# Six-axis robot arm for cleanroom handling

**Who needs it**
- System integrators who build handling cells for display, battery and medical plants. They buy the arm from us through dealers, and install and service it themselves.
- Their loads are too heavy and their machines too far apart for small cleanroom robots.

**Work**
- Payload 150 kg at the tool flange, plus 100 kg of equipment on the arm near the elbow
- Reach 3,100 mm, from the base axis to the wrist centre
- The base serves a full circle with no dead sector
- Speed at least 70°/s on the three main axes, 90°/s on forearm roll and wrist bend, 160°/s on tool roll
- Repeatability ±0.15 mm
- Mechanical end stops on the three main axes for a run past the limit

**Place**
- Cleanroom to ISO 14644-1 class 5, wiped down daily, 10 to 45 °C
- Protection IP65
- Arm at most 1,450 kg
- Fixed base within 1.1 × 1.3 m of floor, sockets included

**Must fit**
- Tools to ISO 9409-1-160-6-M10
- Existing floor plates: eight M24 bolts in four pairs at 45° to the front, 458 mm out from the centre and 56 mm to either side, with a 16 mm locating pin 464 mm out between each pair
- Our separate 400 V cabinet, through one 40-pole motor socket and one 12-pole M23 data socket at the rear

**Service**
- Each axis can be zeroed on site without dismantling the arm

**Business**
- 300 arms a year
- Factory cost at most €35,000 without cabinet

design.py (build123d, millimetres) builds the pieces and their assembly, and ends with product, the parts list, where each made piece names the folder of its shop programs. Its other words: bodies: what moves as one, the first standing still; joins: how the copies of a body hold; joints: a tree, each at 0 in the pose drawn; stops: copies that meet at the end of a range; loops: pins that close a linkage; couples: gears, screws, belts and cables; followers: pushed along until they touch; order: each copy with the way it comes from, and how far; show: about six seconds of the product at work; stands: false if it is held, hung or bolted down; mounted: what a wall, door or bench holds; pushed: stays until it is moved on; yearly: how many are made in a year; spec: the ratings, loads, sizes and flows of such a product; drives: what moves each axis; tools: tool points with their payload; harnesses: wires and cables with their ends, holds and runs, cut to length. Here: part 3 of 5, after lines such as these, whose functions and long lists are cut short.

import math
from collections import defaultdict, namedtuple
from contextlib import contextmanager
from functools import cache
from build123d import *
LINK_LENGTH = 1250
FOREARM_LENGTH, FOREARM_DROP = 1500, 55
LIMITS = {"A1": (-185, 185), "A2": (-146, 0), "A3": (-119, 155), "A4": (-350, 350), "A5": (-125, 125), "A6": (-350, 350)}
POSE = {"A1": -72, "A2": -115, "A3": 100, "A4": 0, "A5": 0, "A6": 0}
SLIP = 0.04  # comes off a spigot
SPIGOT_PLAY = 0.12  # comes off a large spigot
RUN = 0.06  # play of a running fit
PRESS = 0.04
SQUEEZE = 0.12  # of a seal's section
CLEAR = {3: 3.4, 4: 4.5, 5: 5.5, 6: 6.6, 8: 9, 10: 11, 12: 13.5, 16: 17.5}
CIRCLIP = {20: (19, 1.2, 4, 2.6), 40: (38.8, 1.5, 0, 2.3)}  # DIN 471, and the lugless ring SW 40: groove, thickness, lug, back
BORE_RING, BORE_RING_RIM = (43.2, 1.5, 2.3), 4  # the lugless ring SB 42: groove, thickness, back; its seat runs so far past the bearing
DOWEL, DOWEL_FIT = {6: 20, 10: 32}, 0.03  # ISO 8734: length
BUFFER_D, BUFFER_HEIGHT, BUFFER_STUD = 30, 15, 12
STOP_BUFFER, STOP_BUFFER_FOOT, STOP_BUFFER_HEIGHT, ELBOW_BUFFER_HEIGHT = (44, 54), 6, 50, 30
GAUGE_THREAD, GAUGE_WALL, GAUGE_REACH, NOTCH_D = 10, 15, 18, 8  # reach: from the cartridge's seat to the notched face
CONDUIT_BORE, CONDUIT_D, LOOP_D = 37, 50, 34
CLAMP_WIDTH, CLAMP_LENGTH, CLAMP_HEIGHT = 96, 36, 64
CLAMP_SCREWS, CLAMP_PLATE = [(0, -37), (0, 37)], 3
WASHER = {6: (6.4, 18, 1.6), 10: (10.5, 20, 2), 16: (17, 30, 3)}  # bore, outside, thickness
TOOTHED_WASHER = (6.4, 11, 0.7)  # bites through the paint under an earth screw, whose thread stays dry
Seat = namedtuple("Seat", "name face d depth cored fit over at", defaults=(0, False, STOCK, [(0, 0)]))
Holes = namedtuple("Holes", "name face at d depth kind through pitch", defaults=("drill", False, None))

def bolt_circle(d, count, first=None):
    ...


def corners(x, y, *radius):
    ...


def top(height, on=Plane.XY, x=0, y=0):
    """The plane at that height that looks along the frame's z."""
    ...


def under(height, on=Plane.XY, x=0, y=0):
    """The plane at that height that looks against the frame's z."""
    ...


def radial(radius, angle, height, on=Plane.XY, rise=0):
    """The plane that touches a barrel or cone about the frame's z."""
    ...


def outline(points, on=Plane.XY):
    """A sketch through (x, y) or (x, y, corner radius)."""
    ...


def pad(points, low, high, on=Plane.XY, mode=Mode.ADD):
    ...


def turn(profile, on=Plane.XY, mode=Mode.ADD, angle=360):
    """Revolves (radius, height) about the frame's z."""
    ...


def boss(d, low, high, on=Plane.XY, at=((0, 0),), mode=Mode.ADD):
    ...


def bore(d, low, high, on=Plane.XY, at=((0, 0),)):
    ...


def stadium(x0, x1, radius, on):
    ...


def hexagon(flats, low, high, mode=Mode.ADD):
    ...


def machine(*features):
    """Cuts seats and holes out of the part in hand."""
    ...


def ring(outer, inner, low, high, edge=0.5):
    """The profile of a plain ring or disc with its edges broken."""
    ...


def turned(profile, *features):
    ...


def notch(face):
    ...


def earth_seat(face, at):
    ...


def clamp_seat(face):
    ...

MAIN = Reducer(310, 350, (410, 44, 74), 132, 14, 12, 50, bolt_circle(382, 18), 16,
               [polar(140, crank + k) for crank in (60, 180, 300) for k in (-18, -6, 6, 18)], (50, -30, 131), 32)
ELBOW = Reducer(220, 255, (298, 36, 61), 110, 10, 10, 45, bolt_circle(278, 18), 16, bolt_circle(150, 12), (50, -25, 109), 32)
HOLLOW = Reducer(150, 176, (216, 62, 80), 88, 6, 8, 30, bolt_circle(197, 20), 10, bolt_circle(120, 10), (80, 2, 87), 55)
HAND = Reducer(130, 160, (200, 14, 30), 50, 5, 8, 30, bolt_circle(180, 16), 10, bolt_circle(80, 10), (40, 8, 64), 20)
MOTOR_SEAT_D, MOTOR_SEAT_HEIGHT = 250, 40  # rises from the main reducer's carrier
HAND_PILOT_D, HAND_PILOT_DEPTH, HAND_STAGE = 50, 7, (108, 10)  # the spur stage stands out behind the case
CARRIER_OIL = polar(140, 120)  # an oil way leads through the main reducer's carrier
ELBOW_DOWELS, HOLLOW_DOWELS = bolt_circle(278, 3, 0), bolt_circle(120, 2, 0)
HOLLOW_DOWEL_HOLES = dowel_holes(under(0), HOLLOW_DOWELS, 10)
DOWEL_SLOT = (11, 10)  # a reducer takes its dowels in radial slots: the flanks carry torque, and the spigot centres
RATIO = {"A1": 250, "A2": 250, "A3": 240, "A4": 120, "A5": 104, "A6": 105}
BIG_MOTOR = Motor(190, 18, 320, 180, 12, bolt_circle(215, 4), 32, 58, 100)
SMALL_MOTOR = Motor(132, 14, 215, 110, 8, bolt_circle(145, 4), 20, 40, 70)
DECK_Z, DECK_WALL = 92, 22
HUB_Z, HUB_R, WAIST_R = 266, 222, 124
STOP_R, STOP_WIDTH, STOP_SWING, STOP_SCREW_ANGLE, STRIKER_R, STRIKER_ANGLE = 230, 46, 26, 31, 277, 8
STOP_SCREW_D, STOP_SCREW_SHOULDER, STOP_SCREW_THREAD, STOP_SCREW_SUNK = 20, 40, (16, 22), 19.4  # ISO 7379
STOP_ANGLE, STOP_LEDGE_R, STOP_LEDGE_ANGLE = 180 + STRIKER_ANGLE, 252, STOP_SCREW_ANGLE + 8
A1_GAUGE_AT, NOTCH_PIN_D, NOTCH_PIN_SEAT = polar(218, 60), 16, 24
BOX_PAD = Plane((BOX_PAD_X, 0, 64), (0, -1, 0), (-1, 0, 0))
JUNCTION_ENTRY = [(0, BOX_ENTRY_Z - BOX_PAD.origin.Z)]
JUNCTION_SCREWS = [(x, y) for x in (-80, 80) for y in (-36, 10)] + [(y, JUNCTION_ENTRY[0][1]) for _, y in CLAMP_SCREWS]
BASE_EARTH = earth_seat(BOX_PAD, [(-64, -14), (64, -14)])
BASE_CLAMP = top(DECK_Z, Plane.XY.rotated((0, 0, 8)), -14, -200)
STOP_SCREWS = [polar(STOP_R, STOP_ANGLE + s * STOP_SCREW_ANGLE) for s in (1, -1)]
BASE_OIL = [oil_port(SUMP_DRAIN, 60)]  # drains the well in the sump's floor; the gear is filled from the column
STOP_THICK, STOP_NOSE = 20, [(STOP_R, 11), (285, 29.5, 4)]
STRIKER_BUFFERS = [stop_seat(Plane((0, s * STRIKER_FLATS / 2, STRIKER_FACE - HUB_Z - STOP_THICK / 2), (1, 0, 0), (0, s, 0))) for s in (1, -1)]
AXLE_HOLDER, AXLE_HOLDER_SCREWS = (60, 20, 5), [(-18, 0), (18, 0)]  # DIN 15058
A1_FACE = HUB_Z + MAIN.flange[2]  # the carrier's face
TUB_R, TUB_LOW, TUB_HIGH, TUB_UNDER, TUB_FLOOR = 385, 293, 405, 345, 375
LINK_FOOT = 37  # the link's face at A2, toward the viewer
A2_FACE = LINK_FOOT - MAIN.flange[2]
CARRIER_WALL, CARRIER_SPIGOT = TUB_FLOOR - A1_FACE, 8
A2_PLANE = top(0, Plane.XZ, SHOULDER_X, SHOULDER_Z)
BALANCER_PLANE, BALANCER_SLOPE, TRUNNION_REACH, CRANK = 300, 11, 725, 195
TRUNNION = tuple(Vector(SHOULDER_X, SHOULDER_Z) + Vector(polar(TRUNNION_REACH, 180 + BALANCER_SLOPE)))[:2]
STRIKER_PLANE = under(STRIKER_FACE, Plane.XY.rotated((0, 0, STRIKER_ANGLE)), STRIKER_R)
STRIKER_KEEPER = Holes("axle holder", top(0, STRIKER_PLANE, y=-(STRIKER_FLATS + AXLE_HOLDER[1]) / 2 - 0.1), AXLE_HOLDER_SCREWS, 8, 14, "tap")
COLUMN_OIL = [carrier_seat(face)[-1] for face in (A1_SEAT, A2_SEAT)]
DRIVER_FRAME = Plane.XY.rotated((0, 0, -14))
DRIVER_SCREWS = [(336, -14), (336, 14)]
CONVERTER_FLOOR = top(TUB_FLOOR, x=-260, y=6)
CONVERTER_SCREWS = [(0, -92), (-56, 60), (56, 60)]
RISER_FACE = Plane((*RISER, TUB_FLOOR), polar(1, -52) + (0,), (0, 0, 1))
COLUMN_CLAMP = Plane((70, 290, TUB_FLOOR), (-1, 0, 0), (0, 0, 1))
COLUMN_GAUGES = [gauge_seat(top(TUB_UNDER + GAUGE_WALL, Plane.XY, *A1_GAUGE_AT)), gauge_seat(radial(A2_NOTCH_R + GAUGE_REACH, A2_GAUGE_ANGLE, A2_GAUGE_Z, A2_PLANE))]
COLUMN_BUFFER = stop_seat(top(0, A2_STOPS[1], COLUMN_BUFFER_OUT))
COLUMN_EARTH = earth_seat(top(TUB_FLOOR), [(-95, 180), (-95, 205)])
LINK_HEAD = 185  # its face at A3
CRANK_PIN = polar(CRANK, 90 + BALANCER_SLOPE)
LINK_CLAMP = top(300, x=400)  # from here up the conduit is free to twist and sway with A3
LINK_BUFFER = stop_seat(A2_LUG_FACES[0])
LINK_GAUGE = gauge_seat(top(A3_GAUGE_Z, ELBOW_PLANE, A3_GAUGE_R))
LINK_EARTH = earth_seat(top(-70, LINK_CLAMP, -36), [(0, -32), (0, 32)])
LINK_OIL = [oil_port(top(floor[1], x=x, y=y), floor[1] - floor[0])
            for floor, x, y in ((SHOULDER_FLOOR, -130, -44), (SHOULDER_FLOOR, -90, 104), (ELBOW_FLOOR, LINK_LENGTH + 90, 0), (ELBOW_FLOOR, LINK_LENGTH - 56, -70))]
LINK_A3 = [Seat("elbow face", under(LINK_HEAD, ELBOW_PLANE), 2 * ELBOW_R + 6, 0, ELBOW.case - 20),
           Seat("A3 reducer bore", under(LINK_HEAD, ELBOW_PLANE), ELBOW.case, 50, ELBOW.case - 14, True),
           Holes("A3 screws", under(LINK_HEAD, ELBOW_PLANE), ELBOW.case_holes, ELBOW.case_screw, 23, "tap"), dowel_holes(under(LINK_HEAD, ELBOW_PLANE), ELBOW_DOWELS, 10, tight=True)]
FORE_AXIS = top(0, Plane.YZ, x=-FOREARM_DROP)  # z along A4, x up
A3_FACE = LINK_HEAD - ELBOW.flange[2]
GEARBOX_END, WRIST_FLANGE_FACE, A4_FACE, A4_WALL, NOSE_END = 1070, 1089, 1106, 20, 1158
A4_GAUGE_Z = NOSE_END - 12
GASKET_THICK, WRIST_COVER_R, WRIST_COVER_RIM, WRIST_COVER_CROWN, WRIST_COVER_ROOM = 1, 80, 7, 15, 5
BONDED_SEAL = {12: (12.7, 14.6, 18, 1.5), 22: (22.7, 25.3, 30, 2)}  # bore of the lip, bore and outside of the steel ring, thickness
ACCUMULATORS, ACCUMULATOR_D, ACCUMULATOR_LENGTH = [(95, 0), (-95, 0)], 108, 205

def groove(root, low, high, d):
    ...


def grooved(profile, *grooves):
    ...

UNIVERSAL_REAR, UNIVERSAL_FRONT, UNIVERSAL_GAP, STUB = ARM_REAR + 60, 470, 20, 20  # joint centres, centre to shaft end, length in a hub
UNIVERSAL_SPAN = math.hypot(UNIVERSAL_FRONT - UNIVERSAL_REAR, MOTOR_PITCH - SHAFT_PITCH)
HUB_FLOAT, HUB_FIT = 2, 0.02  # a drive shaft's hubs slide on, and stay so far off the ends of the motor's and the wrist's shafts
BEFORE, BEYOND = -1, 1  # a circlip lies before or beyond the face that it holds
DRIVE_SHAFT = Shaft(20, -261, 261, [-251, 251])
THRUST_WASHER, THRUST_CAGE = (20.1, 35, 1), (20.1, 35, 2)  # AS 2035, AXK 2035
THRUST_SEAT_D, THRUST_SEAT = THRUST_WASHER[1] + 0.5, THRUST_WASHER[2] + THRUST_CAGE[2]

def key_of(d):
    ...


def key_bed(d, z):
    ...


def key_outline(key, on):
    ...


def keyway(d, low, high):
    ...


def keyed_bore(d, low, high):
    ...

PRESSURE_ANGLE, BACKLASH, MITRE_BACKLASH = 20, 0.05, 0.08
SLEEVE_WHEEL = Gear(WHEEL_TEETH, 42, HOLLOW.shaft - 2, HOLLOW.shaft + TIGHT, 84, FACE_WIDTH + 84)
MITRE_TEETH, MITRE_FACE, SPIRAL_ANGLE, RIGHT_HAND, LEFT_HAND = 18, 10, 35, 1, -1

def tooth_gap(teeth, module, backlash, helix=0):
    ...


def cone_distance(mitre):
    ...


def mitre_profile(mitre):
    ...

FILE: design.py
def back_cone(mitre):
    """The plane that touches the back cone on +x; the teeth are laid out in it."""
    return Plane((0, 0, cone_distance(mitre) * math.sqrt(2)), (1, 0, -1), (1, 0, 1))


def make_mitre(mitre, hand):
    heel, face = back_cone(mitre) * tooth_gap(MITRE_TEETH * math.sqrt(2), mitre.module, MITRE_BACKLASH), MITRE_FACE / cone_distance(mitre)
    twist = hand * math.degrees(math.tan(math.radians(SPIRAL_ANGLE)) * math.sqrt(2))
    shares = [1.01 - (face + 0.02) * k / 4 for k in range(5)]
    sections = [Rot(0, 0, twist * math.log(share / (1 - face / 2))) * scale(heel, share, about=(0, 0, 0)).face() for share in shares]
    with BuildPart() as gap:
        loft(sections)
    with BuildPart() as piece:
        turn(mitre_profile(mitre))
        with PolarLocations(0, MITRE_TEETH, 180 / MITRE_TEETH):
            add(gap.part, mode=Mode.SUBTRACT)
        keyway(mitre.bore, mitre.front, mitre.back)
    return piece.part


# ---------------------------------------------------------------- Boxes, board and cable driver
Case = namedtuple("Case", "x y height")  # half length, half width
JUNCTION_BOX, CONVERTER_BOX = Case(110, 60, 150), Case(83, 110, 60)
BOX_WALL, BOX_FLOOR, BOX_DRAFT, BOX_STOCK = 6, 8, 1.2, 2
JUNCTION_LID, CONVERTER_LID = 6, 3
ENTRY_SIZE, ENTRY_BORE, ENTRY_SCREWS = (44, 72, 16), 20, [(0, -27), (0, 27)]
MOTOR_SOCKET_AT, MOTOR_SOCKET_SCREWS, MOTOR_SOCKET_WINDOW = (-28, -12), corners(51.5, 16), corners(43, 18, 3)  # housing size 16 B
DATA_SOCKET_AT, DATA_SOCKET_SCREWS, DATA_SOCKET_WINDOW = (56, -12), corners(10, 10), 20  # M23 square flange
BOARD_SIZE, BOARD_Y, BOARD_HOLES, STANDOFF = (148, 84, 1.6), -46, [(x, y) for x in (-68, 68) for y in (-36, 3)], 12
BOARD_PLUGS = [(21 * k + 2, 33) for k in range(-3, 4)]
BOARD_PEGS = [(x + u, y + 4.3) for x, y in BOARD_PLUGS for u in ((0,) if (x, y) == BOARD_PLUGS[-1] else (-3.85, 3.85))]


def box_taper(depth):
    return depth * math.tan(math.radians(BOX_DRAFT))


def lid_screws(box):
    return corners(box.x - 9, box.y - 9)


def box_mouth(box, inset):
    x, y, corner = box.x - inset, box.y - inset, 16
    return [(sx * u, sy * v, 6) for sx, sy in corners(1, 1) for u, v in [(x, y - corner), (x - corner, y)][::sx * sy]]


CONVERTER_GLAND = radial(CONVERTER_BOX.y - box_taper(29), 90, CONVERTER_BOX.height - 29, rise=-BOX_DRAFT)
JUNCTION_RIM, CONVERTER_RIM = (Holes("lid screws", top(b.height), lid_screws(b), 5, 14, "tap") for b in (JUNCTION_BOX, CONVERTER_BOX))
JUNCTION_UNDER = [Holes("screws", under(0), [(x, -y) for x, y in JUNCTION_SCREWS], CLEAR[8], BOX_FLOOR, through=True),
                  Holes("earth screws", under(0), [(x, -y) for x, y in BASE_EARTH.at], CLEAR[6], BOX_FLOOR, through=True),
                  Seat("harness entry", under(0), CONDUIT_D + 2, BOX_FLOOR + 0.5, over=0, at=[(x, -y) for x, y in JUNCTION_ENTRY])]
CONVERTER_UNDER = [Holes("screws", under(0), [(x, -y) for x, y in CONVERTER_SCREWS], CLEAR[8], BOX_FLOOR, through=True),
                   Holes("standoffs", under(0), [(x, -y - BOARD_Y) for x, y in BOARD_HOLES], 3, BOX_FLOOR, "tap", True)]
CONVERTER_ENTRY = [Holes("cable entry", CONVERTER_GLAND, [(0, 0)], 34, BOX_WALL, through=True), Holes("entry screws", CONVERTER_GLAND, ENTRY_SCREWS, 5, BOX_WALL, "tap", True)]


def box_casting(box):
    rim = box.height + BOX_STOCK
    with BuildPart() as casting:
        loft([outline(corners(box.x - t, box.y - t, 12 - t), top(z)) for z in (-BOX_STOCK, rim) for t in [box_taper(box.height - z)]], ruled=True)
        loft([outline(box_mouth(box, BOX_WALL + box_taper(box.height - z)), top(z)) for z in (BOX_FLOOR, rim)], ruled=True, mode=Mode.SUBTRACT)
    return casting.part


def make_box(box, *features):
    with BuildPart() as piece:
        add(box_casting(box))
        pad(corners(box.x + 5, box.y + 5), 0, box.height, mode=Mode.INTERSECT)
        machine(*features)
    return piece.part


def make_junction_box():
    return make_box(JUNCTION_BOX, JUNCTION_RIM, *JUNCTION_UNDER)


def make_converter_box():
    return make_box(CONVERTER_BOX, CONVERTER_RIM, *CONVERTER_UNDER, *CONVERTER_ENTRY)


def lid_blank(box, thickness):
    pad(corners(box.x, box.y, 12), 0, thickness)
    bore(CLEAR[5], 0, thickness, at=lid_screws(box))


SOCKET_HOLES = [Holes("motor socket", top(JUNCTION_LID, Plane.XY, *MOTOR_SOCKET_AT), MOTOR_SOCKET_SCREWS, 4, JUNCTION_LID, "tap", True),
                Holes("data socket", top(JUNCTION_LID, Plane.XY, *DATA_SOCKET_AT), DATA_SOCKET_SCREWS, 3, JUNCTION_LID, "tap", True)]
LID_EARTH = earth_seat(under(0), [(40, -34)])._replace(depth=JUNCTION_LID, through=True)


def junction_lid_blank():
    with BuildPart() as lid:
        lid_blank(JUNCTION_BOX, JUNCTION_LID)
        pad(MOTOR_SOCKET_WINDOW, 0, JUNCTION_LID, top(0, Plane.XY, *MOTOR_SOCKET_AT), Mode.SUBTRACT)
        bore(DATA_SOCKET_WINDOW, 0, JUNCTION_LID, at=[DATA_SOCKET_AT])
    return lid.part


def make_junction_lid():
    with BuildPart() as lid:
        add(junction_lid_blank())
        machine(*SOCKET_HOLES, LID_EARTH)
    return lid.part


def make_converter_lid():
    with BuildPart() as lid:
        lid_blank(CONVERTER_BOX, CONVERTER_LID)
    return lid.part


def make_box_gasket(box):
    with BuildPart() as gasket:
        lid_blank(box, GASKET_THICK)
        pad(box_mouth(box, BOX_WALL), 0, GASKET_THICK, mode=Mode.SUBTRACT)
    return gasket.part


def make_junction_gasket():
    return make_box_gasket(JUNCTION_BOX)


def make_converter_gasket():
    return make_box_gasket(CONVERTER_BOX)


def make_seat_gasket():
    """Lies under the junction box, as far up as the base's pad reaches."""
    x, low, high = JUNCTION_BOX.x - 4, 4 - JUNCTION_BOX.y, DECK_Z - 3 - BOX_PAD.origin.Z
    with BuildPart() as gasket:
        pad([(-x, low, 9), (x, low, 9), (x, high), (-x, high)], 0, GASKET_THICK)
        bore(CLEAR[8], 0, GASKET_THICK, at=JUNCTION_SCREWS)
        bore(CLEAR[6], 0, GASKET_THICK, at=BASE_EARTH.at)
        bore(CONDUIT_D + 2, 0, GASKET_THICK, at=JUNCTION_ENTRY)
    return gasket.part


def make_converter_board():
    with BuildPart() as board:
        pad(corners(BOARD_SIZE[0] / 2, BOARD_SIZE[1] / 2), 0, BOARD_SIZE[2])
        bore(3.2, 0, BOARD_SIZE[2], at=BOARD_HOLES)
        bore(3, 0, BOARD_SIZE[2], at=BOARD_PEGS)
    return board.part


DRIVER_SHEET, DRIVER_WIDTH, DRIVER_WEB, DRIVER_LOW, DRIVER_TIPS = 6, 50, 290, DECK_Z + 6, (352, 401)
DRIVER_BEND = 10
DRIVER_CLAMP = Plane((354, 0, DRIVER_LOW + DRIVER_SHEET), (0, -1, 0), (0, 0, 1))
DRIVER_THREADS = clamp_seat(DRIVER_CLAMP)._replace(depth=DRIVER_SHEET, through=True)


def make_cable_driver():
    t, (upper, lower) = DRIVER_SHEET, DRIVER_TIPS
    section = [(upper, TUB_UNDER), (DRIVER_WEB, TUB_UNDER, DRIVER_BEND + t), (DRIVER_WEB, DRIVER_LOW, DRIVER_BEND + t), (lower, DRIVER_LOW),
               (lower, DRIVER_LOW + t), (DRIVER_WEB + t, DRIVER_LOW + t, DRIVER_BEND), (DRIVER_WEB + t, TUB_UNDER - t, DRIVER_BEND), (upper, TUB_UNDER - t)]
    with BuildPart() as driver:
        pad(section, -DRIVER_WIDTH / 2, DRIVER_WIDTH / 2, Plane.XZ)
        bore(CLEAR[8], TUB_UNDER - t, TUB_UNDER, at=DRIVER_SCREWS)
        machine(DRIVER_THREADS)
    return driver.part


# ---------------------------------------------------------------- Gauge cartridge; z = 0 on its seat
# A spring holds the pin 2 clear of the next link. The zeroing probe goes on the cartridge and pushes the pin down; that stroke isn't a listed joint
GAUGE_STUD, GAUGE_HEAD, GAUGE_GUIDE, GAUGE_ROOM = 10, (16, 20), 3, (7, 2)  # head: diameter, height; the spring's room: diameter, floor
GAUGE_PROFILE = [(GAUGE_GUIDE / 2, -GAUGE_STUD), *ring(GAUGE_THREAD, 0, -GAUGE_STUD, 0, 1)[:2], (GAUGE_THREAD / 2, 0), (GAUGE_HEAD[0] / 2, 0), *ring(GAUGE_HEAD[0], 0, 0, GAUGE_HEAD[1], 1)[2:4],
                 (GAUGE_ROOM[0] / 2, GAUGE_HEAD[1]), (GAUGE_ROOM[0] / 2, GAUGE_ROOM[1]), (GAUGE_GUIDE / 2, GAUGE_ROOM[1])]
GAUGE_RELIEF = (7.8, -2.5, 0)
GAUGE_SPRING = {"wire": 0.5, "outer": 5.5, "active_coils": 8, "free_length": 19, "fitted_length": 14}
GAUGE_CLIP = (2.3, 6, 0.6)  # DIN 6799: groove, outside, thickness
GAUGE_CLIPS = [-GAUGE_STUD - GAUGE_CLIP[2], GAUGE_ROOM[1] + GAUGE_SPRING["fitted_length"]]
GAUGE_PIN_D, GAUGE_TIP = GAUGE_GUIDE - 0.03, 2 - GAUGE_REACH
GAUGE_PIN_PROFILE = [(0, GAUGE_TIP), (0.3, GAUGE_TIP), (GAUGE_PIN_D / 2, GAUGE_TIP + 1.5), *ring(GAUGE_PIN_D, 0, 0, GAUGE_HEAD[1] - 1, 0.3)[2:5]]
GAUGE_PIN_GROOVES = [(GAUGE_CLIP[0], z - 0.02, z + GAUGE_CLIP[2] + 0.02) for z in GAUGE_CLIPS]
NOTCH_PIN_TOP = TUB_UNDER + GAUGE_WALL - GAUGE_REACH
NOTCH_PIN_PROFILE = ring(NOTCH_PIN_D + PRESS, 0, HUB_Z - NOTCH_PIN_SEAT, NOTCH_PIN_TOP, 1)


def make_gauge_cartridge():
    return grooved(GAUGE_PROFILE, GAUGE_RELIEF)


def make_gauge_pin():
    return grooved(GAUGE_PIN_PROFILE, *GAUGE_PIN_GROOVES)


def make_gauge_spring():
    with BuildPart() as spring:
        boss(GAUGE_SPRING["outer"], 0, GAUGE_SPRING["fitted_length"])
        bore(GAUGE_SPRING["outer"] - 2 * GAUGE_SPRING["wire"], 0, GAUGE_SPRING["fitted_length"])
    return spring.part


def make_notch_pin():
    return turned(NOTCH_PIN_PROFILE, notch(top(NOTCH_PIN_TOP)))


# ---------------------------------------------------------------- Bought reducers
def end_wall(unit):
    """Where the case's end wall, which steadies the input, begins."""
    return unit.length - round(unit.length / 20 + 0.3)


def reducer_races(unit):
    """Inner and outer radius of the main bearings, their width, and where each begins."""
    gap, width = (unit.case - unit.carrier) / 2, round(unit.length / 6)
    return unit.carrier / 2 - 0.3 * gap, unit.carrier / 2 + 0.5 * gap, width, (unit.set_back + round(unit.length / 11) + 2, end_wall(unit) - width - 3)


def o_ring_z(unit):
    return unit.flange[2] + min(6, (unit.length - unit.flange[2]) / 3)


def dowel_slots(at, low, high):
    with BuildSketch(top(low)) as sketch:
        for x, y in at:
            with Locations((x, y)):
                SlotOverall(*DOWEL_SLOT, rotation=math.degrees(math.atan2(y, x)))
    extrude(sketch.sketch, high - low, mode=Mode.SUBTRACT)

def make_reducer_case(unit):
    _, outer, width, (first, second) = reducer_races(unit)
    d, low, high = unit.flange
    r, pins = (unit.case - SPIGOT_PLAY) / 2, unit.carrier / 2 + 0.5
    with BuildPart() as case:
        turn([(outer, unit.set_back), (r - 1, unit.set_back), (r, unit.set_back + 1), (r, low), (d / 2, low), (d / 2, high), (r, high), (r, unit.length - 1), (r - 1, unit.length),
              (unit.input[0] / 2 + 0.1, unit.length), (unit.input[0] / 2 + 0.1, end_wall(unit)), (outer, end_wall(unit)), (outer, second), (pins, second), (pins, first + width), (outer, first + width)])
        groove(unit.case - 3.2, o_ring_z(unit), o_ring_z(unit) + 2.8, unit.case)
        bore(CLEAR[unit.case_screw], low, high, at=unit.case_holes)
        if unit is ELBOW:
            dowel_slots(ELBOW_DOWELS, low, high)
        if unit is HOLLOW:
            machine(notch(radial(unit.case / 2, 270, A4_GAUGE_Z - A4_FACE)))
        if unit is HAND:
            turn(ring(HAND_STAGE[0], unit.input[0] + 2, unit.length - 1, unit.length + HAND_STAGE[1]))
        bore(round(unit.case / 7), end_wall(unit), unit.length + HAND_STAGE[1], at=bolt_circle(0.66 * unit.case, 6))  # oil ways
    return case.part


def carrier_threads(unit):
    motor = [Holes("motor", under(-MOTOR_SEAT_HEIGHT), BIG_MOTOR.holes, BIG_MOTOR.screw, 26, "tap")] if unit is MAIN else []
    return [Holes("carrier", under(0), unit.carrier_holes, unit.carrier_screw, unit.carrier_screw + 12, "tap"), *motor]


def make_reducer_carrier(unit):
    inner, _, width, starts = reducer_races(unit)
    d, low, high = unit.input
    with BuildPart() as carrier:
        turn(ring(unit.carrier - SPIGOT_PLAY, 0, 0, end_wall(unit) - 0.5, 1))
        if unit is MAIN:
            boss(MOTOR_SEAT_D, -MOTOR_SEAT_HEIGHT, 0)
            machine(Seat("motor pilot", under(-MOTOR_SEAT_HEIGHT), BIG_MOTOR.pilot, 6, fit=True))
            bore(12, 0, unit.length, at=[CARRIER_OIL])
            turn(ring(2 * inner - 4, 200, end_wall(unit) - 6, unit.length), mode=Mode.SUBTRACT)
        if unit is HOLLOW:
            dowel_slots(HOLLOW_DOWELS, 0, HOLLOW_DOWEL_HOLES.depth)
        if unit is HAND:
            machine(Seat("pilot", under(0), HAND_PILOT_D, HAND_PILOT_DEPTH, fit=True))
        for z in starts:
            groove(2 * inner - RUN, z - RUN / 2, z + width + RUN / 2, unit.carrier)
        bore(d + RUN, low - RUN, high)
        bore(d + 10 + RUN, unit.length / 2 - RUN, unit.length / 2 + 10 + RUN)
        bore(unit.shaft + 8, -MOTOR_SEAT_HEIGHT, unit.length)
        machine(*carrier_threads(unit))
    return carrier.part


def make_reducer_input(unit):
    d, low, high = unit.input
    with BuildPart() as shaft:
        turn(ring(d, SLEEVE_WHEEL.bore + 2 if unit is HOLLOW else 0, low, high))
        turn(ring(d + 10, d - 2, unit.length / 2, unit.length / 2 + 10))  # the sun pinion
        keyed_bore(unit.shaft, low, {HAND.shaft: high, HOLLOW.shaft: low + 40}.get(unit.shaft, low + 49))
    return shaft.part


def make_reducer_bearing(unit):
    inner, outer, width, _ = reducer_races(unit)
    return turned(ring(2 * outer, 2 * inner, 0, width))


def make_reducer_seal(unit):
    _, outer, _, (first, _) = reducer_races(unit)
    return make_lip_seal(unit.carrier - SPIGOT_PLAY, 2 * outer, first - unit.set_back - 2)


def make_reducer_o_ring(unit):
    return make_o_ring(unit.case - 3.2, 2)


# ---------------------------------------------------------------- Bought servomotors
SOCKET_D = (27, 21)  # M23 for power and brake, M17 for the resolver


def motor_sockets(motor):
    """The mouths of the two sockets: upright on a main motor, angled toward the flange on a wrist motor."""
    if motor is BIG_MOTOR:
        return [Plane((x, motor.square / 2 + 24, motor.length - 56), (1, 0, 0), (0, 1, 0)) for x in (24, -24)]
    return [Plane((x, motor.square / 2 + 22, motor.length - 62), (1, 0, 0), (0, 0, -1)) for x in (20, -20)]


def motor_rooms(motor):
    """Outside diameter, bore, from and to of what stands round the shaft"""
    def room(d, hole, low, high):
        return round(d), hole, round(low * motor.length), round(high * motor.length)

    return {"stator": room(0.84 * motor.square, motor.rotor + 2, 0.12, 0.62), "brake": room(0.66 * motor.square, motor.shaft + 2, 0.65, 0.75),
            "resolver": room(0.4 * motor.square, motor.shaft + 1, 0.88, 0.95)}


def motor_bearings(motor):
    return 4, round(0.79 * motor.length)


def make_motor_housing(motor):
    a, waist = motor.square / 2, motor.holes[0][0] - motor.screw
    cap = round(0.68 * motor.length)

    def waisted(half):
        return [(sx * u, sy * v, r) for sx, sy in corners(1, 1) for u, v, r in [(half, waist - 14, 5), (waist, waist, 12), (waist - 14, half, 5)][::sx * sy]]

    with BuildPart() as housing:
        pad(waisted(a), cap, motor.length - 8)
        loft([outline(waisted(a), top(motor.length - 8)), outline([(0.9 * x, 0.9 * y, r) for x, y, r in waisted(a)], top(motor.length))], ruled=True)
        pad([(0.97 * x, 0.97 * y, r) for x, y, r in waisted(a)], motor.flange, cap)
        pad(corners(a, a, 0.26 * a), 0, motor.flange)
        turn(ring(motor.pilot - SLIP, 0, -4, 1))
        for mouth, d in zip(motor_sockets(motor), SOCKET_D):
            boss(d, -32, 0, mouth)
            if motor is SMALL_MOTOR:
                pad([(-d / 2, -d / 2, 4), (d / 2, -d / 2, 4), (d / 2, 24), (-d / 2, 24)], -48, -20, mouth)
            bore(d - 5, -1, 0, mouth)
        bore(CLEAR[motor.screw], 0, motor.flange, at=motor.holes)
        bore(motor.shaft + 2, -4, motor.length - 8)
        for d, _, low, high in motor_rooms(motor).values():
            bore(d, low, high)
        for z in motor_bearings(motor):
            bore(2 * motor.shaft, z, z + motor.shaft / 2)
    return housing.part


def make_motor_rotor(motor):
    key, (*_, low, high) = key_of(motor.shaft), motor_rooms(motor)["stator"]
    with BuildPart() as rotor:
        turn(ring(motor.shaft, 0, -motor.shaft_length, motor.length - 10))
        boss(motor.rotor, low + 26, high - 26)
        boss(motor.shaft + 8, low + RUN, high - RUN)
        extrude(key_outline(key, key_bed(motor.shaft, 3 + key.length / 2 - motor.shaft_length)), key.height)
    return rotor.part


def make_motor_part(motor, name):
    return turned(ring(*motor_rooms(motor)[name], 1))


def make_motor_bearing(motor):
    return turned(ring(2 * motor.shaft, motor.shaft + RUN, 0, motor.shaft / 2))


# ---------------------------------------------------------------- Standard parts
CAP_HEAD = {3: (5.5, 2.5), 4: (7, 3), 5: (8.5, 4), 6: (10, 5), 8: (13, 6), 10: (16, 8), 12: (18, 10), 16: (24, 14)}  # diameter, key
BUTTON_HEAD = {5: (9.5, 2.75, 3), 6: (10.5, 3.3, 4), 8: (14, 4.4, 5)}  # diameter, height, key


def shank(d, length):
    return [(0, -length), (d / 2 - min(0.6, d / 8), -length), (d / 2, min(0.6, d / 8) - length), (d / 2, 0)]


def make_screw(d, length):
    head, key = CAP_HEAD[d]
    with BuildPart() as screw:
        turn([*shank(d, length), (head / 2, 0), (head / 2, 0.92 * d), (head / 2 - 0.08 * d, d), (0, d)])
        hexagon(key, 0.45 * d, d, Mode.SUBTRACT)
    return screw.part


def make_button_screw(d, length):
    head, height, key = BUTTON_HEAD[d]
    with BuildPart() as screw:
        turn([*shank(d, length), (head / 2, 0), (head / 2, 0.2 * height), (0.41 * head, 0.66 * height), (0.26 * head, height), (0, height)])
        hexagon(key, 0.4 * height, height, Mode.SUBTRACT)
    return screw.part


def make_set_screw():
    with BuildPart() as screw:
        turn([*shank(6, 10), (0, 0)])
        hexagon(3, -3.9, 0, Mode.SUBTRACT)
    return screw.part


def make_toothed_washer():
    hole, d, thickness = TOOTHED_WASHER
    with BuildPart() as washer:
        boss(d, 0, thickness)
        bore(hole, 0, thickness)
        bore(1.6, 0, thickness, at=bolt_circle(d - 0.6, 8))
    return washer.part


def make_shoulder_screw():
    r, seat = (STOP_SCREW_D - SLIP) / 2, STOP_SCREW_SHOULDER
    with BuildPart() as screw:
        turn([*shank(*STOP_SCREW_THREAD), (r, 0), (r, seat), (15, seat), (15, seat + 14), (0, seat + 14)])
        hexagon(10, seat + 6, seat + 14, Mode.SUBTRACT)
    return screw.part


def make_fitting(flats, height, stud, hole=None, crown=None):
    """A hexagon with a threaded stud (diameter, length) below, and a hole (diameter, depth) or a round crown (diameter, height) above."""
    with BuildPart() as fitting:
        hexagon(flats, 0, height)
        if stud:
            turn([*shank(*stud), (0, 0)])
        if crown:
            turn(ring(crown[0], 0, height - 1, height + crown[1], 1))
            height += crown[1]
        if hole:
            bore(hole[0], height - hole[1], height)
    return fitting.part


def make_oil_plug():
    with BuildPart() as plug:
        turn([(0, -10), (7.7, -10), (8, 0), (0, 0)])
        hexagon(8, -5, 0, Mode.SUBTRACT)
    return plug.part


def make_key(key):
    with BuildPart() as piece:
        extrude(key_outline(key, Plane.XY), key.height)
    return piece.part


def make_circlip(d):
    root, thickness, lug, back = CIRCLIP[d]
    with BuildPart() as clip:
        with BuildSketch():
            if lug:
                with Locations((0, back / 4)):
                    Circle(root / 2 + 0.75 * back)
                with Locations((0, 0.5 - root / 2)):
                    Rectangle(11, 2 * lug - 1)
            else:
                Circle(root / 2 + back)
            Circle(root / 2, mode=Mode.SUBTRACT)
            with Locations((0, -root / 2)):
                Rectangle(3.6, 16, mode=Mode.SUBTRACT)
        extrude(amount=thickness)
    return clip.part


def make_bore_ring():
    d, thickness, back = BORE_RING
    with BuildPart() as clip:
        boss(d, 0, thickness)
        bore(d - 2 * back, 0, thickness)
        pad(corners(3, 2 * back), 0, thickness, top(0, y=-d / 2), Mode.SUBTRACT)
    return clip.part


def make_gauge_clip():
    root, d, thickness = GAUGE_CLIP
    with BuildPart() as clip:
        boss(d, 0, thickness)
        bore(root, 0, thickness)
        pad([(0, -0.8), (d, -2), (d, 2), (0, 0.8)], 0, thickness, mode=Mode.SUBTRACT)
    return clip.part


def make_dowel(d):
    return turned(ring(d, 0, 0, DOWEL[d], d / 12))


def make_axle_holder():
    with BuildPart() as holder:
        pad(corners(AXLE_HOLDER[0] / 2, AXLE_HOLDER[1] / 2), 0, AXLE_HOLDER[2])
        bore(CLEAR[8], 0, AXLE_HOLDER[2], at=AXLE_HOLDER_SCREWS)
    return holder.part


def make_inner_ring(bearing, shoulder):
    return turned(ring(shoulder, bearing[0], 0, bearing[2], 0.3))


def make_outer_ring(bearing, shoulder):
    return turned(ring(bearing[1], shoulder + 0.5, 0, bearing[2], 0.3))


def make_bush(hole, d, length):
    return turned(ring(d, hole, 0, length, 0.3))


def make_lip_seal(shaft, d, width):
    """The air side lies on z = 0; the lip is drawn free."""
    r, wall, lip = shaft / 2, min(width, (d - shaft) / 2) / 4, (shaft - SQUEEZE * (d - shaft)) / 2
    return turned([(r + wall / 2, 0), (d / 2, 0), (d / 2, width), (d / 2 - wall, width), (d / 2 - wall, wall), (r + 1.5 * wall, wall),
                   (r + 1.5 * wall, 0.9 * width), (lip, 0.8 * width), (lip, 0.6 * width)])


def make_o_ring(hole, cord):
    return turned(ring(hole + 2 * cord, hole, -cord / 2, cord / 2, 0.3 * cord))


def make_bonded_ring(d):
    _, web, outside, thickness = BONDED_SEAL[d]
    with BuildPart() as steel:
        boss(outside, 0, thickness)
        bore(web, 0, thickness)
    return steel.part


def make_bonded_lip(d):
    """The lip is drawn free."""
    hole, web, _, thickness = BONDED_SEAL[d]
    r, width, proud = hole / 2, (web - hole) / 2, SQUEEZE * thickness
    side = [(r, 0.3 * thickness), (r + width / 4, -proud), (r + width / 2, -proud), (r + width, 0)]
    return turned(side + [(x, thickness - z) for x, z in side[::-1]])


def make_buffer():
    return turned([*shank(8, BUFFER_STUD), (BUFFER_D / 2, 0), (BUFFER_D / 2, BUFFER_HEIGHT - 2), (BUFFER_D / 2 - 2, BUFFER_HEIGHT), (0, BUFFER_HEIGHT)])


def make_stop_buffer(height):
    with BuildPart() as block:
        pad(corners(STOP_BUFFER[0] / 2, STOP_BUFFER[1] / 2, 4), 0, height)
        bore(CLEAR[6], 0, height)
        bore(12, STOP_BUFFER_FOOT, height)
    return block.part


def make_accumulator():
    r = ACCUMULATOR_D / 2
    with BuildPart() as vessel:
        turn([*shank(22, 14), (15, 0), (15, 18), (r, 18, 36), (r, ACCUMULATOR_LENGTH - 12, 38), (14, ACCUMULATOR_LENGTH - 12), (14, ACCUMULATOR_LENGTH), (0, ACCUMULATOR_LENGTH)])
        hexagon(36, 0, 14)
        bore(10, -14, 30)
    return vessel.part


JOINT_D, JOINT_THROAT, JOINT_EAR, JOINT_JOURNAL = 42, 16, (12, 9), (10, 18)  # DIN 808 W; ear: inner face, radius; journal: diameter, reach
JOINT_SET_SCREW = Holes("set screw", radial(JOINT_D / 2, 90, -UNIVERSAL_GAP - STUB / 2), [(0, 0)], 6, JOINT_D / 2 - 10, "tap", True)


def joint_fork(floor, end, frame):
    """A hub below z = 0 with two ears on the frame's x, each closed by a needle cup."""
    inner, radius = JOINT_EAR
    with BuildPart(mode=Mode.PRIVATE) as fork:
        for side in (0, 180):
            ear = radial(inner, side, 0, frame)
            extrude(stadium(-2, JOINT_THROAT, radius, ear), radius + 1)
            bore(15, radius - 1.5, radius + 1, ear)
        boss(JOINT_D - 0.4, -JOINT_THROAT - 1, end, frame, mode=Mode.INTERSECT)
        turn(ring(JOINT_D, 0, -end, -JOINT_THROAT), frame)
        machine(Seat("bore", under(-end, frame), 20, end - floor, fit=True))
    return fork.part


# The cross is drawn fast in the inner fork, with room to rock in the outer fork's cups
def make_joint_outer_fork():
    floor, end = UNIVERSAL_GAP - HUB_FLOAT, UNIVERSAL_GAP + STUB
    with BuildPart() as fork:
        add(joint_fork(floor, end, Plane.XY))
        keyway(20, -end, -floor)
        extrude(stadium(-3.6, 3.6, JOINT_JOURNAL[0] / 2 + 0.2, radial(0, 0, 0)), JOINT_JOURNAL[1] + 1, both=True, mode=Mode.SUBTRACT)
        machine(JOINT_SET_SCREW)
    return fork.part


def make_joint_inner_fork():
    floor, (d, reach) = UNIVERSAL_SPAN / 2 - DRIVE_SHAFT.end, JOINT_JOURNAL
    with BuildPart() as fork:
        add(joint_fork(floor, floor + STUB, Plane((0, 0, 0), (0, 1, 0), (0, 0, -1))))
        keyway(20, floor, floor + STUB)
        Sphere(JOINT_EAR[0] - 0.05)
        for across in (Plane.YZ, Plane.XZ):
            boss(d, -reach, reach, across)
    return fork.part


SLEEVE_GAP = (UNIVERSAL_FRONT - UNIVERSAL_REAR) / 2 + UNIVERSAL_GAP - DRIVE_SHAFT.end
COUPLING_SEAT = 49


def make_coupling(d, hole, gap, seat, spare=0):
    """A keyed sleeve about z = 0 that joins two shaft ends so far apart; the upper bore has depth to spare."""
    with BuildPart() as sleeve:
        turn(ring(d, 0, -gap / 2 - seat, gap / 2 + seat))
        machine(Seat("bore", top(gap / 2 + seat), hole, seat + spare, fit=True))
        keyway(hole, gap / 2 - spare, gap / 2 + seat)
        keyed_bore(hole, -gap / 2 - seat, -gap / 2)
    return sleeve.part


def make_clamp_half(d):
    with BuildPart() as half:
        pad(corners(CLAMP_LENGTH / 2, CLAMP_WIDTH / 2, 6), 0, CLAMP_HEIGHT / 2)
        bore(d, -CLAMP_LENGTH, CLAMP_LENGTH, Plane.YZ, [(0, CLAMP_HEIGHT / 2)])
        bore(CLEAR[8], 0, CLAMP_HEIGHT, at=CLAMP_SCREWS)
    return half.part


def make_clamp_plate():
    with BuildPart() as plate:
        pad(corners(CLAMP_LENGTH / 2, CLAMP_WIDTH / 2, 6), 0, CLAMP_PLATE)
        bore(CLEAR[8], 0, CLAMP_PLATE, at=CLAMP_SCREWS)
    return plate.part


RISER_THICK, HOLDER_FOOT = 14, 8


# Holder, flanges and entries come in two halves, which close round the finished harness. The entries' slit seals aren't drawn.
def make_cable_holder_half():
    with BuildPart() as holder:
        pad(corners(CLAMP_LENGTH / 2, CLAMP_WIDTH / 2, 6), 0, HOLDER_FOOT)
        for d, mode in ((LOOP_D + 20, Mode.ADD), (LOOP_D, Mode.SUBTRACT)):
            boss(d, -CLAMP_LENGTH / 2, CLAMP_LENGTH / 2, Plane.YZ, [(0, CLAMP_HEIGHT / 2)], mode)
        bore(CLEAR[8], 0, HOLDER_FOOT, at=CLAMP_SCREWS)
        split(bisect_by=Plane.XZ)
    return holder.part


def half_flange(width, length, thickness, hole, screw, places):
    with BuildPart() as flange:
        pad(corners(width / 2, length / 2, width / 3), 0, thickness)
        bore(hole, 0, thickness)
        bore(CLEAR[screw], 0, thickness, at=places)
        split(bisect_by=Plane.XZ)
    return flange.part


def make_conduit_flange_half():
    return half_flange(CLAMP_HEIGHT, CLAMP_WIDTH, RISER_THICK, CONDUIT_D, 8, CLAMP_SCREWS)


def make_cable_entry_half():
    return half_flange(*ENTRY_SIZE, ENTRY_BORE, 5, ENTRY_SCREWS)


SOCKET_TAIL = JUNCTION_LID + 8


def make_motor_socket():
    with BuildPart() as socket:
        pad(corners(56.5, 21.5, 4), 0, 4)
        pad(corners(46.5, 21, 5), 4, 29)
        pad(corners(43, 17.5, 3), 14, 29, mode=Mode.SUBTRACT)
        pad(corners(42, 17, 3), -SOCKET_TAIL, 0)
        bore(CLEAR[4], 0, 4, at=MOTOR_SOCKET_SCREWS)
    return socket.part


def make_data_socket():
    with BuildPart() as socket:
        pad(corners(13.5, 13.5, 3), 0, 3)
        turn([(0, -SOCKET_TAIL), (9.7, -SOCKET_TAIL), (9.7, 1), (11.2, 1), (11.2, 22), (9.5, 22), (9.5, 10), (0, 10)])
        bore(CLEAR[3], 0, 3, at=DATA_SOCKET_SCREWS)
    return socket.part


# ---------------------------------------------------------------- The links in their pose
BASE = Rot(0, 0, POSE["A1"])
COLUMN = Location()
LINK = A2_PLANE.location * Rot(0, 0, -POSE["A2"])
ARM = LINK * Pos(LINK_LENGTH, 0) * Rot(0, 0, -POSE["A3"])
FORE = ARM * FORE_AXIS.location
WRIST = ARM * Pos(FOREARM_LENGTH, -FOREARM_DROP)
PIVOT, ROD_EYE = top(BALANCER_PLANE, Plane.XZ, *TRUNNION).origin, (LINK * Pos(*CRANK_PIN, BALANCER_PLANE)).position
BALANCER, ROD_REACH = Plane(PIVOT, ROD_EYE - PIVOT, (0, -1, 0)).location, (ROD_EYE - PIVOT).length
FLIP = Rot(180, 0, 0)


def on(link, plane=Plane.XY, z=0):
    return link * plane.location * Pos(0, 0, z)


def up(frame, z):
    return frame * Pos(0, 0, z)


def toward(frame, *way):
    """A direction of the frame, its z if none is given."""
    return (frame * Pos(*(way or (0, 0, 1)))).position - frame.position


# ---------------------------------------------------------------- Assembly: each call places a copy and notes its step
PLACES, BODIES, JOINS, JOINTS, COUPLES, LOOPS, DRIVEN_BY, BENCHES = defaultdict(list), defaultdict(list), [], [], [], [], {}, [[]]


def place(name, at, body):
    PLACES[name].append(at)
    BODIES[body].append(label := f"{name}-{len(PLACES[name])}")
    return label


def bring(labels, frame, *moves, lead=0):
    """Each move leads out of the place: a length along the frame's z, or a vector in the frame. With a lead, it screws about that z."""
    path = [toward(frame, *(move if isinstance(move, tuple) else (0, 0, move))) for move in moves]
    way = {"path": path} if len(path) > 1 else {"from": path[0].normalized(), "travel": round(path[0].length)} if path else {}
    BENCHES[-1].append({"put": labels, **way, **({"lead": round(lead, 1), "at": frame.position} if lead else {})})


def put(name, at, body, *moves, into=None, join="press"):
    bring([label := place(name, at, body)], at, *moves)
    if into:
        JOINS.append([label, into, join])
    return label


@contextmanager
def aside(name, frame, *moves, lead=0):
    """What is put inside is built on a bench, and then brought as one."""
    BENCHES.append([])
    yield
    steps = BENCHES.pop()
    BENCHES[-1].append({"group": name, "steps": steps})
    bring(["@" + name], frame, *moves, lead=lead)


def put_each(name, face, points, body, *moves):
    bring(labels := [place(name, face * Pos(*p), body) for p in points], face, *moves)
    return labels


def screws(d, length, face, points, body, kind="Screw", sunk=0):
    put_each(f"{kind} M{d}x{length}", face, points, body, length + sunk + 2)


def washered_screws(d, length, face, points, body, kind="Screw", sunk=0):
    put_each(f"Washer M{d}", face, points, body, sunk + 10)
    screws(d, length, up(face, WASHER[d][2]), points, body, kind, sunk)


def fittings(name, link, seats, body):
    return [put(name, on(link, seat.face), body, 16) for seat in seats]


def sealed_fittings(name, d, link, seat, body, travel):
    """Screws a fitting into each of these ports, on a bonded seal."""
    for p in seat.at:
        floor = on(link, seat.face, -seat.depth) * Pos(*p)
        bring([place(f"Bonded seal M{d} {part}", floor, body) for part in ("ring", "lip")], floor, 10)
        put(name, up(floor, BONDED_SEAL[d][3]), body, travel)


def dowels(holes, link, body, into, sunk=0):
    d = round(holes.d)
    for p in holes.at:
        put(f"Dowel {d}", on(link, holes.face, -DOWEL[d] / 2) * Pos(*p), body, DOWEL[d] + sunk, into=into)


def earth_screws(holes, link, body, length=12, over=0):
    """Gives each screw, with the face under its cable lug."""
    face = on(link, holes.face, over + TOOTHED_WASHER[2])
    put_each("Toothed washer", on(link, holes.face, over), holes.at, body, 10)
    return list(zip(put_each(f"Screw M6x{length}", face, holes.at, body, length + 2), [face * Pos(*p) for p in holes.at]))


def stop_buffers(name, link, seats, body):
    for seat in seats:
        put(name, on(link, seat.face), body, 16)
        screws(6, 16, on(link, seat.face, STOP_BUFFER_FOOT), seat.at, body, sunk=STOP_BUFFER_HEIGHT)


def gauge(joint, link, seat, body):
    at, (lower, upper) = on(link, seat.face), GAUGE_CLIPS
    with aside(f"{joint} gauge", at, GAUGE_REACH):
        put("Gauge cartridge", at, body)
        put("Gauge spring", up(at, GAUGE_ROOM[1]), body, 20)
        with aside(f"{joint} gauge pin", at, 40):
            pin = put("Gauge pin", at, body)
            put("Gauge clip", up(at, upper), body, (-8, 0, 0), into=pin, join="snap")
        put("Gauge clip", up(at, lower), body, (-8, 0, 0), into=pin, join="snap")


def hinge(name, parent, at, body=None, way=1, **words):
    JOINTS.append({"name": name, "type": "hinge", "on": parent, "moves": body or name, "at": at.position, "axis": toward(at) * way, **words})


def axis(name, parent, body, at):
    hinge(name, parent, at, body, -1, range=[limit - POSE[name] for limit in LIMITS[name]], after={other: 0 for other in POSE if other != name})


def couple(follows, drive, ratio, *between, **words):
    COUPLES.append({"follows": follows, "drive": drive, "ratio": ratio, "between": between, **words})


REDUCERS = {MAIN.case: "Main reducer", ELBOW.case: "Elbow reducer", HOLLOW.case: "Hollow reducer", HAND.case: "Hand reducer"}


def reducer(unit, joint, ratio, at, bodies, travel, case_turn=0, sunk=0):
    """Sets a reducer in the link that holds its case. bodies: those of case, carrier and input."""
    name, (case_body, carrier_body, input_body), case_at = REDUCERS[unit.case], bodies, at * Rot(0, 0, case_turn)
    parts = [place(f"{name} case", case_at, case_body), place(f"{name} carrier", at, carrier_body), place(f"{name} input", at, input_body),
             *[place(f"{name} bearing", up(at, z), case_body) for z in reducer_races(unit)[3]],
             place(f"{name} seal", up(at, unit.set_back), case_body), place(f"{name} O-ring", up(at, o_ring_z(unit) + 1.4), case_body)]
    bring(parts, at, -travel)
    screws(unit.case_screw, unit.screw_length, up(case_at, unit.flange[1]) * FLIP, unit.case_holes, case_body, sunk=sunk)
    moved = next(j["moves"] for j in JOINTS if j["name"] == joint)
    couple(input_body, joint, ratio, parts[2], parts[bodies.index(moved)], unit=True)
    return parts[2]


def servo(motor, joint, at, body, hub, phase=0):
    name, rotor_body = "Main motor" if motor is BIG_MOTOR else "Wrist motor", f"{joint} rotor"
    parts = [place(f"{name} housing", at, body), place(f"{name} rotor", at * Rot(0, 0, phase), rotor_body),
             *[place(f"{name} {part}", at, body) for part in motor_rooms(motor)], *[place(f"{name} bearing", up(at, z), body) for z in motor_bearings(motor)]]
    bring(parts, at, motor.shaft_length + 60)
    screws(motor.screw, 5 * math.ceil((motor.flange + 1.5 * motor.screw) / 5), up(at, motor.flange), motor.holes, body)
    JOINS.append([parts[1], hub, "press"])
    DRIVEN_BY[joint] = parts[:2], [on(at, mouth) for mouth in motor_sockets(motor)]


def key(d, z, at, body, into):
    size = key_of(d)
    put(f"Key {size.width}x{size.length}", on(at, key_bed(d, z)), body, 10, into=into)


def keys(shaft, at, body, into, *which):
    for k in which:
        key(shaft.d, shaft.keys[k], at, body, into)


def circlip(shaft, k, at, body, into, end=None):
    """Springs the shaft's k-th circlip on over the end on its side of the face, or over the end given."""
    z, side = shaft.clips[k]
    low = z + 0.05 if side == BEYOND else z - 0.05 - CIRCLIP[shaft.d][1]
    put(f"Circlip {shaft.d}", up(at, low), body, (shaft.end + 3 if (end or side) == BEYOND else shaft.start - 3) - low, into=into, join="snap")


def bore_ring(at, body, into):
    """Springs a snap ring into the bore, over the bearing face that lies at this place."""
    put("Bore ring 42", up(at, 0.05), body, BORE_RING_RIM + 3, into=into, join="snap")


def bearing(name, at, travel, outer_body, housing, inner_body):
    bring(rings := [place(f"{name} outer ring", at, outer_body), place(f"{name} inner ring", at, inner_body)], at, travel)
    JOINS.append([rings[0], housing, "press"])
    return rings[1]


def thrust_bearing(at, body, travel):
    for name, z in (("Thrust washer", 0), ("Thrust cage", THRUST_WASHER[2]), ("Thrust washer", THRUST_SEAT)):
        put(name, up(at, z), body, travel)


def pressed(shaft, *others):
    JOINS.extend([other, shaft, "press"] for other in others)


CLAMPS, EARTHS = {}, {}


def clamp(name, at, body, *moves):
    put("Conduit clamp half", at, body, *moves)
    CLAMPS[name] = at, body


def fit_base():
    base = put("Base frame", BASE, "base")
    fittings("Oil plug", BASE, BASE_OIL, "base")
    put("Notch pin", BASE * Pos(*A1_GAUGE_AT), "base", 30, into=base)
    slide = put("Trailing stop", up(BASE, HUB_Z + 0.1) * Rot(0, 0, STOP_ANGLE), "trailing stop", 30)
    guides = put_each("Shoulder screw", up(BASE, HUB_Z - STOP_SCREW_SUNK), STOP_SCREWS, "base", 60)
    hinge("trailing stop", "base", up(BASE, HUB_Z + STOP_THICK / 2), range=[-STOP_SWING, STOP_SWING])
    put("Seat gasket", on(BASE, BOX_PAD), "base", 30)
    box = on(BASE, BOX_PAD, GASKET_THICK)
    put("Junction box", box, "base", 30)
    screws(8, 20, up(box, BOX_FLOOR), JUNCTION_SCREWS[:4], "base", sunk=JUNCTION_BOX.height)
    EARTHS["base"] = earth_screws(BASE_EARTH, BASE, "base", 20, GASKET_THICK + BOX_FLOOR)
    return [{"joint": "trailing stop", "at": angle, "between": [slide, guide]} for angle, guide in zip((-STOP_SWING, STOP_SWING), guides)]


def fit_column():
    unit = on(COLUMN, under(A1_FACE))
    axis("A1", "base", "column", up(COLUMN, HUB_Z))
    hub = reducer(MAIN, "A1", RATIO["A1"], unit, ("base", "column", "A1 rotor"), 120, -POSE["A1"])
    with aside("column", COLUMN, 200):
        put("Column", COLUMN, "column")
        put("Striker", on(COLUMN, STRIKER_PLANE), "column", 80)
        put("Axle holder", on(COLUMN, STRIKER_KEEPER.face), "column", 80)
        screws(8, 16, on(COLUMN, STRIKER_KEEPER.face, AXLE_HOLDER[2]), AXLE_HOLDER_SCREWS, "column")
        stop_buffers("Stop buffer", on(COLUMN, STRIKER_PLANE), STRIKER_BUFFERS, "column")
        stop_buffers("Stop buffer", COLUMN, [COLUMN_BUFFER], "column")
        put("Cable driver", on(COLUMN, DRIVER_FRAME), "column", -80)
        screws(8, 20, on(COLUMN, under(TUB_UNDER - DRIVER_SHEET, DRIVER_FRAME)), DRIVER_SCREWS, "column", sunk=70)
        for joint, seat in zip(POSE, COLUMN_GAUGES):
            gauge(joint, COLUMN, seat, "column")
        fittings("Oil plug", COLUMN, COLUMN_OIL, "column")
        EARTHS["column"] = earth_screws(COLUMN_EARTH, COLUMN, "column")
    for k in range(0, len(MAIN.carrier_holes), 4):
        row = MAIN.carrier_holes[k:k + 4]
        put_each("Screw M16x60", up(COLUMN, TUB_FLOOR), row, "column", 104, (-row[1][0], -row[1][1], 0), 560)
    servo(BIG_MOTOR, "A1", up(COLUMN, A1_FACE + MOTOR_SEAT_HEIGHT), "column", hub)
    hinge("A1 rotor", "column", unit)
    clamp("driver", on(on(COLUMN, DRIVER_FRAME), DRIVER_CLAMP), "column", 50, (0, 200, 0))
    clamp("column", on(COLUMN, COLUMN_CLAMP), "column", 30)
    box = on(COLUMN, CONVERTER_FLOOR)
    put("Converter box", box, "column", 80)
    screws(8, 20, up(box, BOX_FLOOR), CONVERTER_SCREWS, "column", sunk=CONVERTER_BOX.height)
    board = box * Pos(0, BOARD_Y, BOX_FLOOR + STANDOFF)
    put_each("Board standoff", up(board, -STANDOFF), BOARD_HOLES, "column", CONVERTER_BOX.height)
    put("Converter board", board, "column", CONVERTER_BOX.height)
    screws(3, 6, up(board, BOARD_SIZE[2]), BOARD_HOLES, "column", sunk=CONVERTER_BOX.height)


def fit_cable_ways(side):
    """One half of each split holder, flange and entry. Gives these halves, but for the one in the junction box, each with the middle of its bore."""
    seats = on(BASE, BASE_CLAMP), BOX_ENTRY, on(COLUMN, RISER_FACE), on(on(COLUMN, CONVERTER_FLOOR), CONVERTER_GLAND)
    holder, entry, riser, gland = (at * Rot(0, 0, 90 - 90 * side) for at in seats)
    over_rim, over_tub, over_box = [(0, -150 * side, 0), 60, (0, -300 * side, 0)], (200 * side, -150 * side, 0), [(0, -20, 0), (-300 * side, 0, 0)]
    halves = {"base": (put("Cable holder half", holder, "base", *over_rim), up(holder, CLAMP_HEIGHT / 2) * Rot(0, 90, 0))}
    put_each("Screw M8x25", up(holder, HOLDER_FOOT), CLAMP_SCREWS[:1], "base", 27, (40, 0, 0), *over_rim)
    put("Harness entry half", entry, "base", JUNCTION_BOX.height)
    screws(8, 35, up(entry, RISER_THICK), CLAMP_SCREWS[:1], "base", sunk=JUNCTION_BOX.height)
    halves["riser"] = put("Conduit flange half", riser, "column", 34, over_tub), up(riser, RISER_THICK / 2)
    put_each("Screw M8x30", up(riser, RISER_THICK), CLAMP_SCREWS[:1], "column", 50, over_tub)
    halves["gland"] = put("Cable entry half", gland, "column", *over_box), up(gland, ENTRY_SIZE[2] / 2) * FLIP
    put_each("Screw M5x25", up(gland, ENTRY_SIZE[2]), ENTRY_SCREWS[:1], "column", 27, *over_box)
    return halves


def fit_link():
    shoulder = on(COLUMN, A2_PLANE, A2_FACE)
    axis("A2", "column", "link", up(LINK, LINK_FOOT))
    axis("A3", "link", "arm", up(ARM, LINK_HEAD))
    with aside("link arm", LINK, 500):
        link = put("Link arm", LINK, "link")
        fittings("Oil plug", LINK, LINK_OIL, "link")
        stop_buffers("Stop buffer", LINK, [LINK_BUFFER], "link")
        gauge("A3", LINK, LINK_GAUGE, "link")
        EARTHS["link"] = earth_screws(LINK_EARTH, LINK, "link")
        hub = reducer(MAIN, "A2", -RATIO["A2"], shoulder, ("link", "column", "A2 rotor"), 120, -POSE["A2"])
        elbow_hub = reducer(ELBOW, "A3", RATIO["A3"], up(ARM, A3_FACE), ("link", "arm", "A3 rotor"), 100, POSE["A3"])
        dowels(LINK_A3[-1], LINK, "link", link, sunk=ELBOW.flange[2] - ELBOW.flange[1])
    screws(16, 60, up(shoulder, -CARRIER_WALL) * FLIP, MAIN.carrier_holes, "column", sunk=80)
    servo(BIG_MOTOR, "A2", up(shoulder, -MOTOR_SEAT_HEIGHT) * FLIP * Rot(0, 0, 90), "column", hub, -90)
    hinge("A2 rotor", "column", shoulder, way=-1)
    clamp("link", on(LINK, LINK_CLAMP), "link", 140)
    return elbow_hub
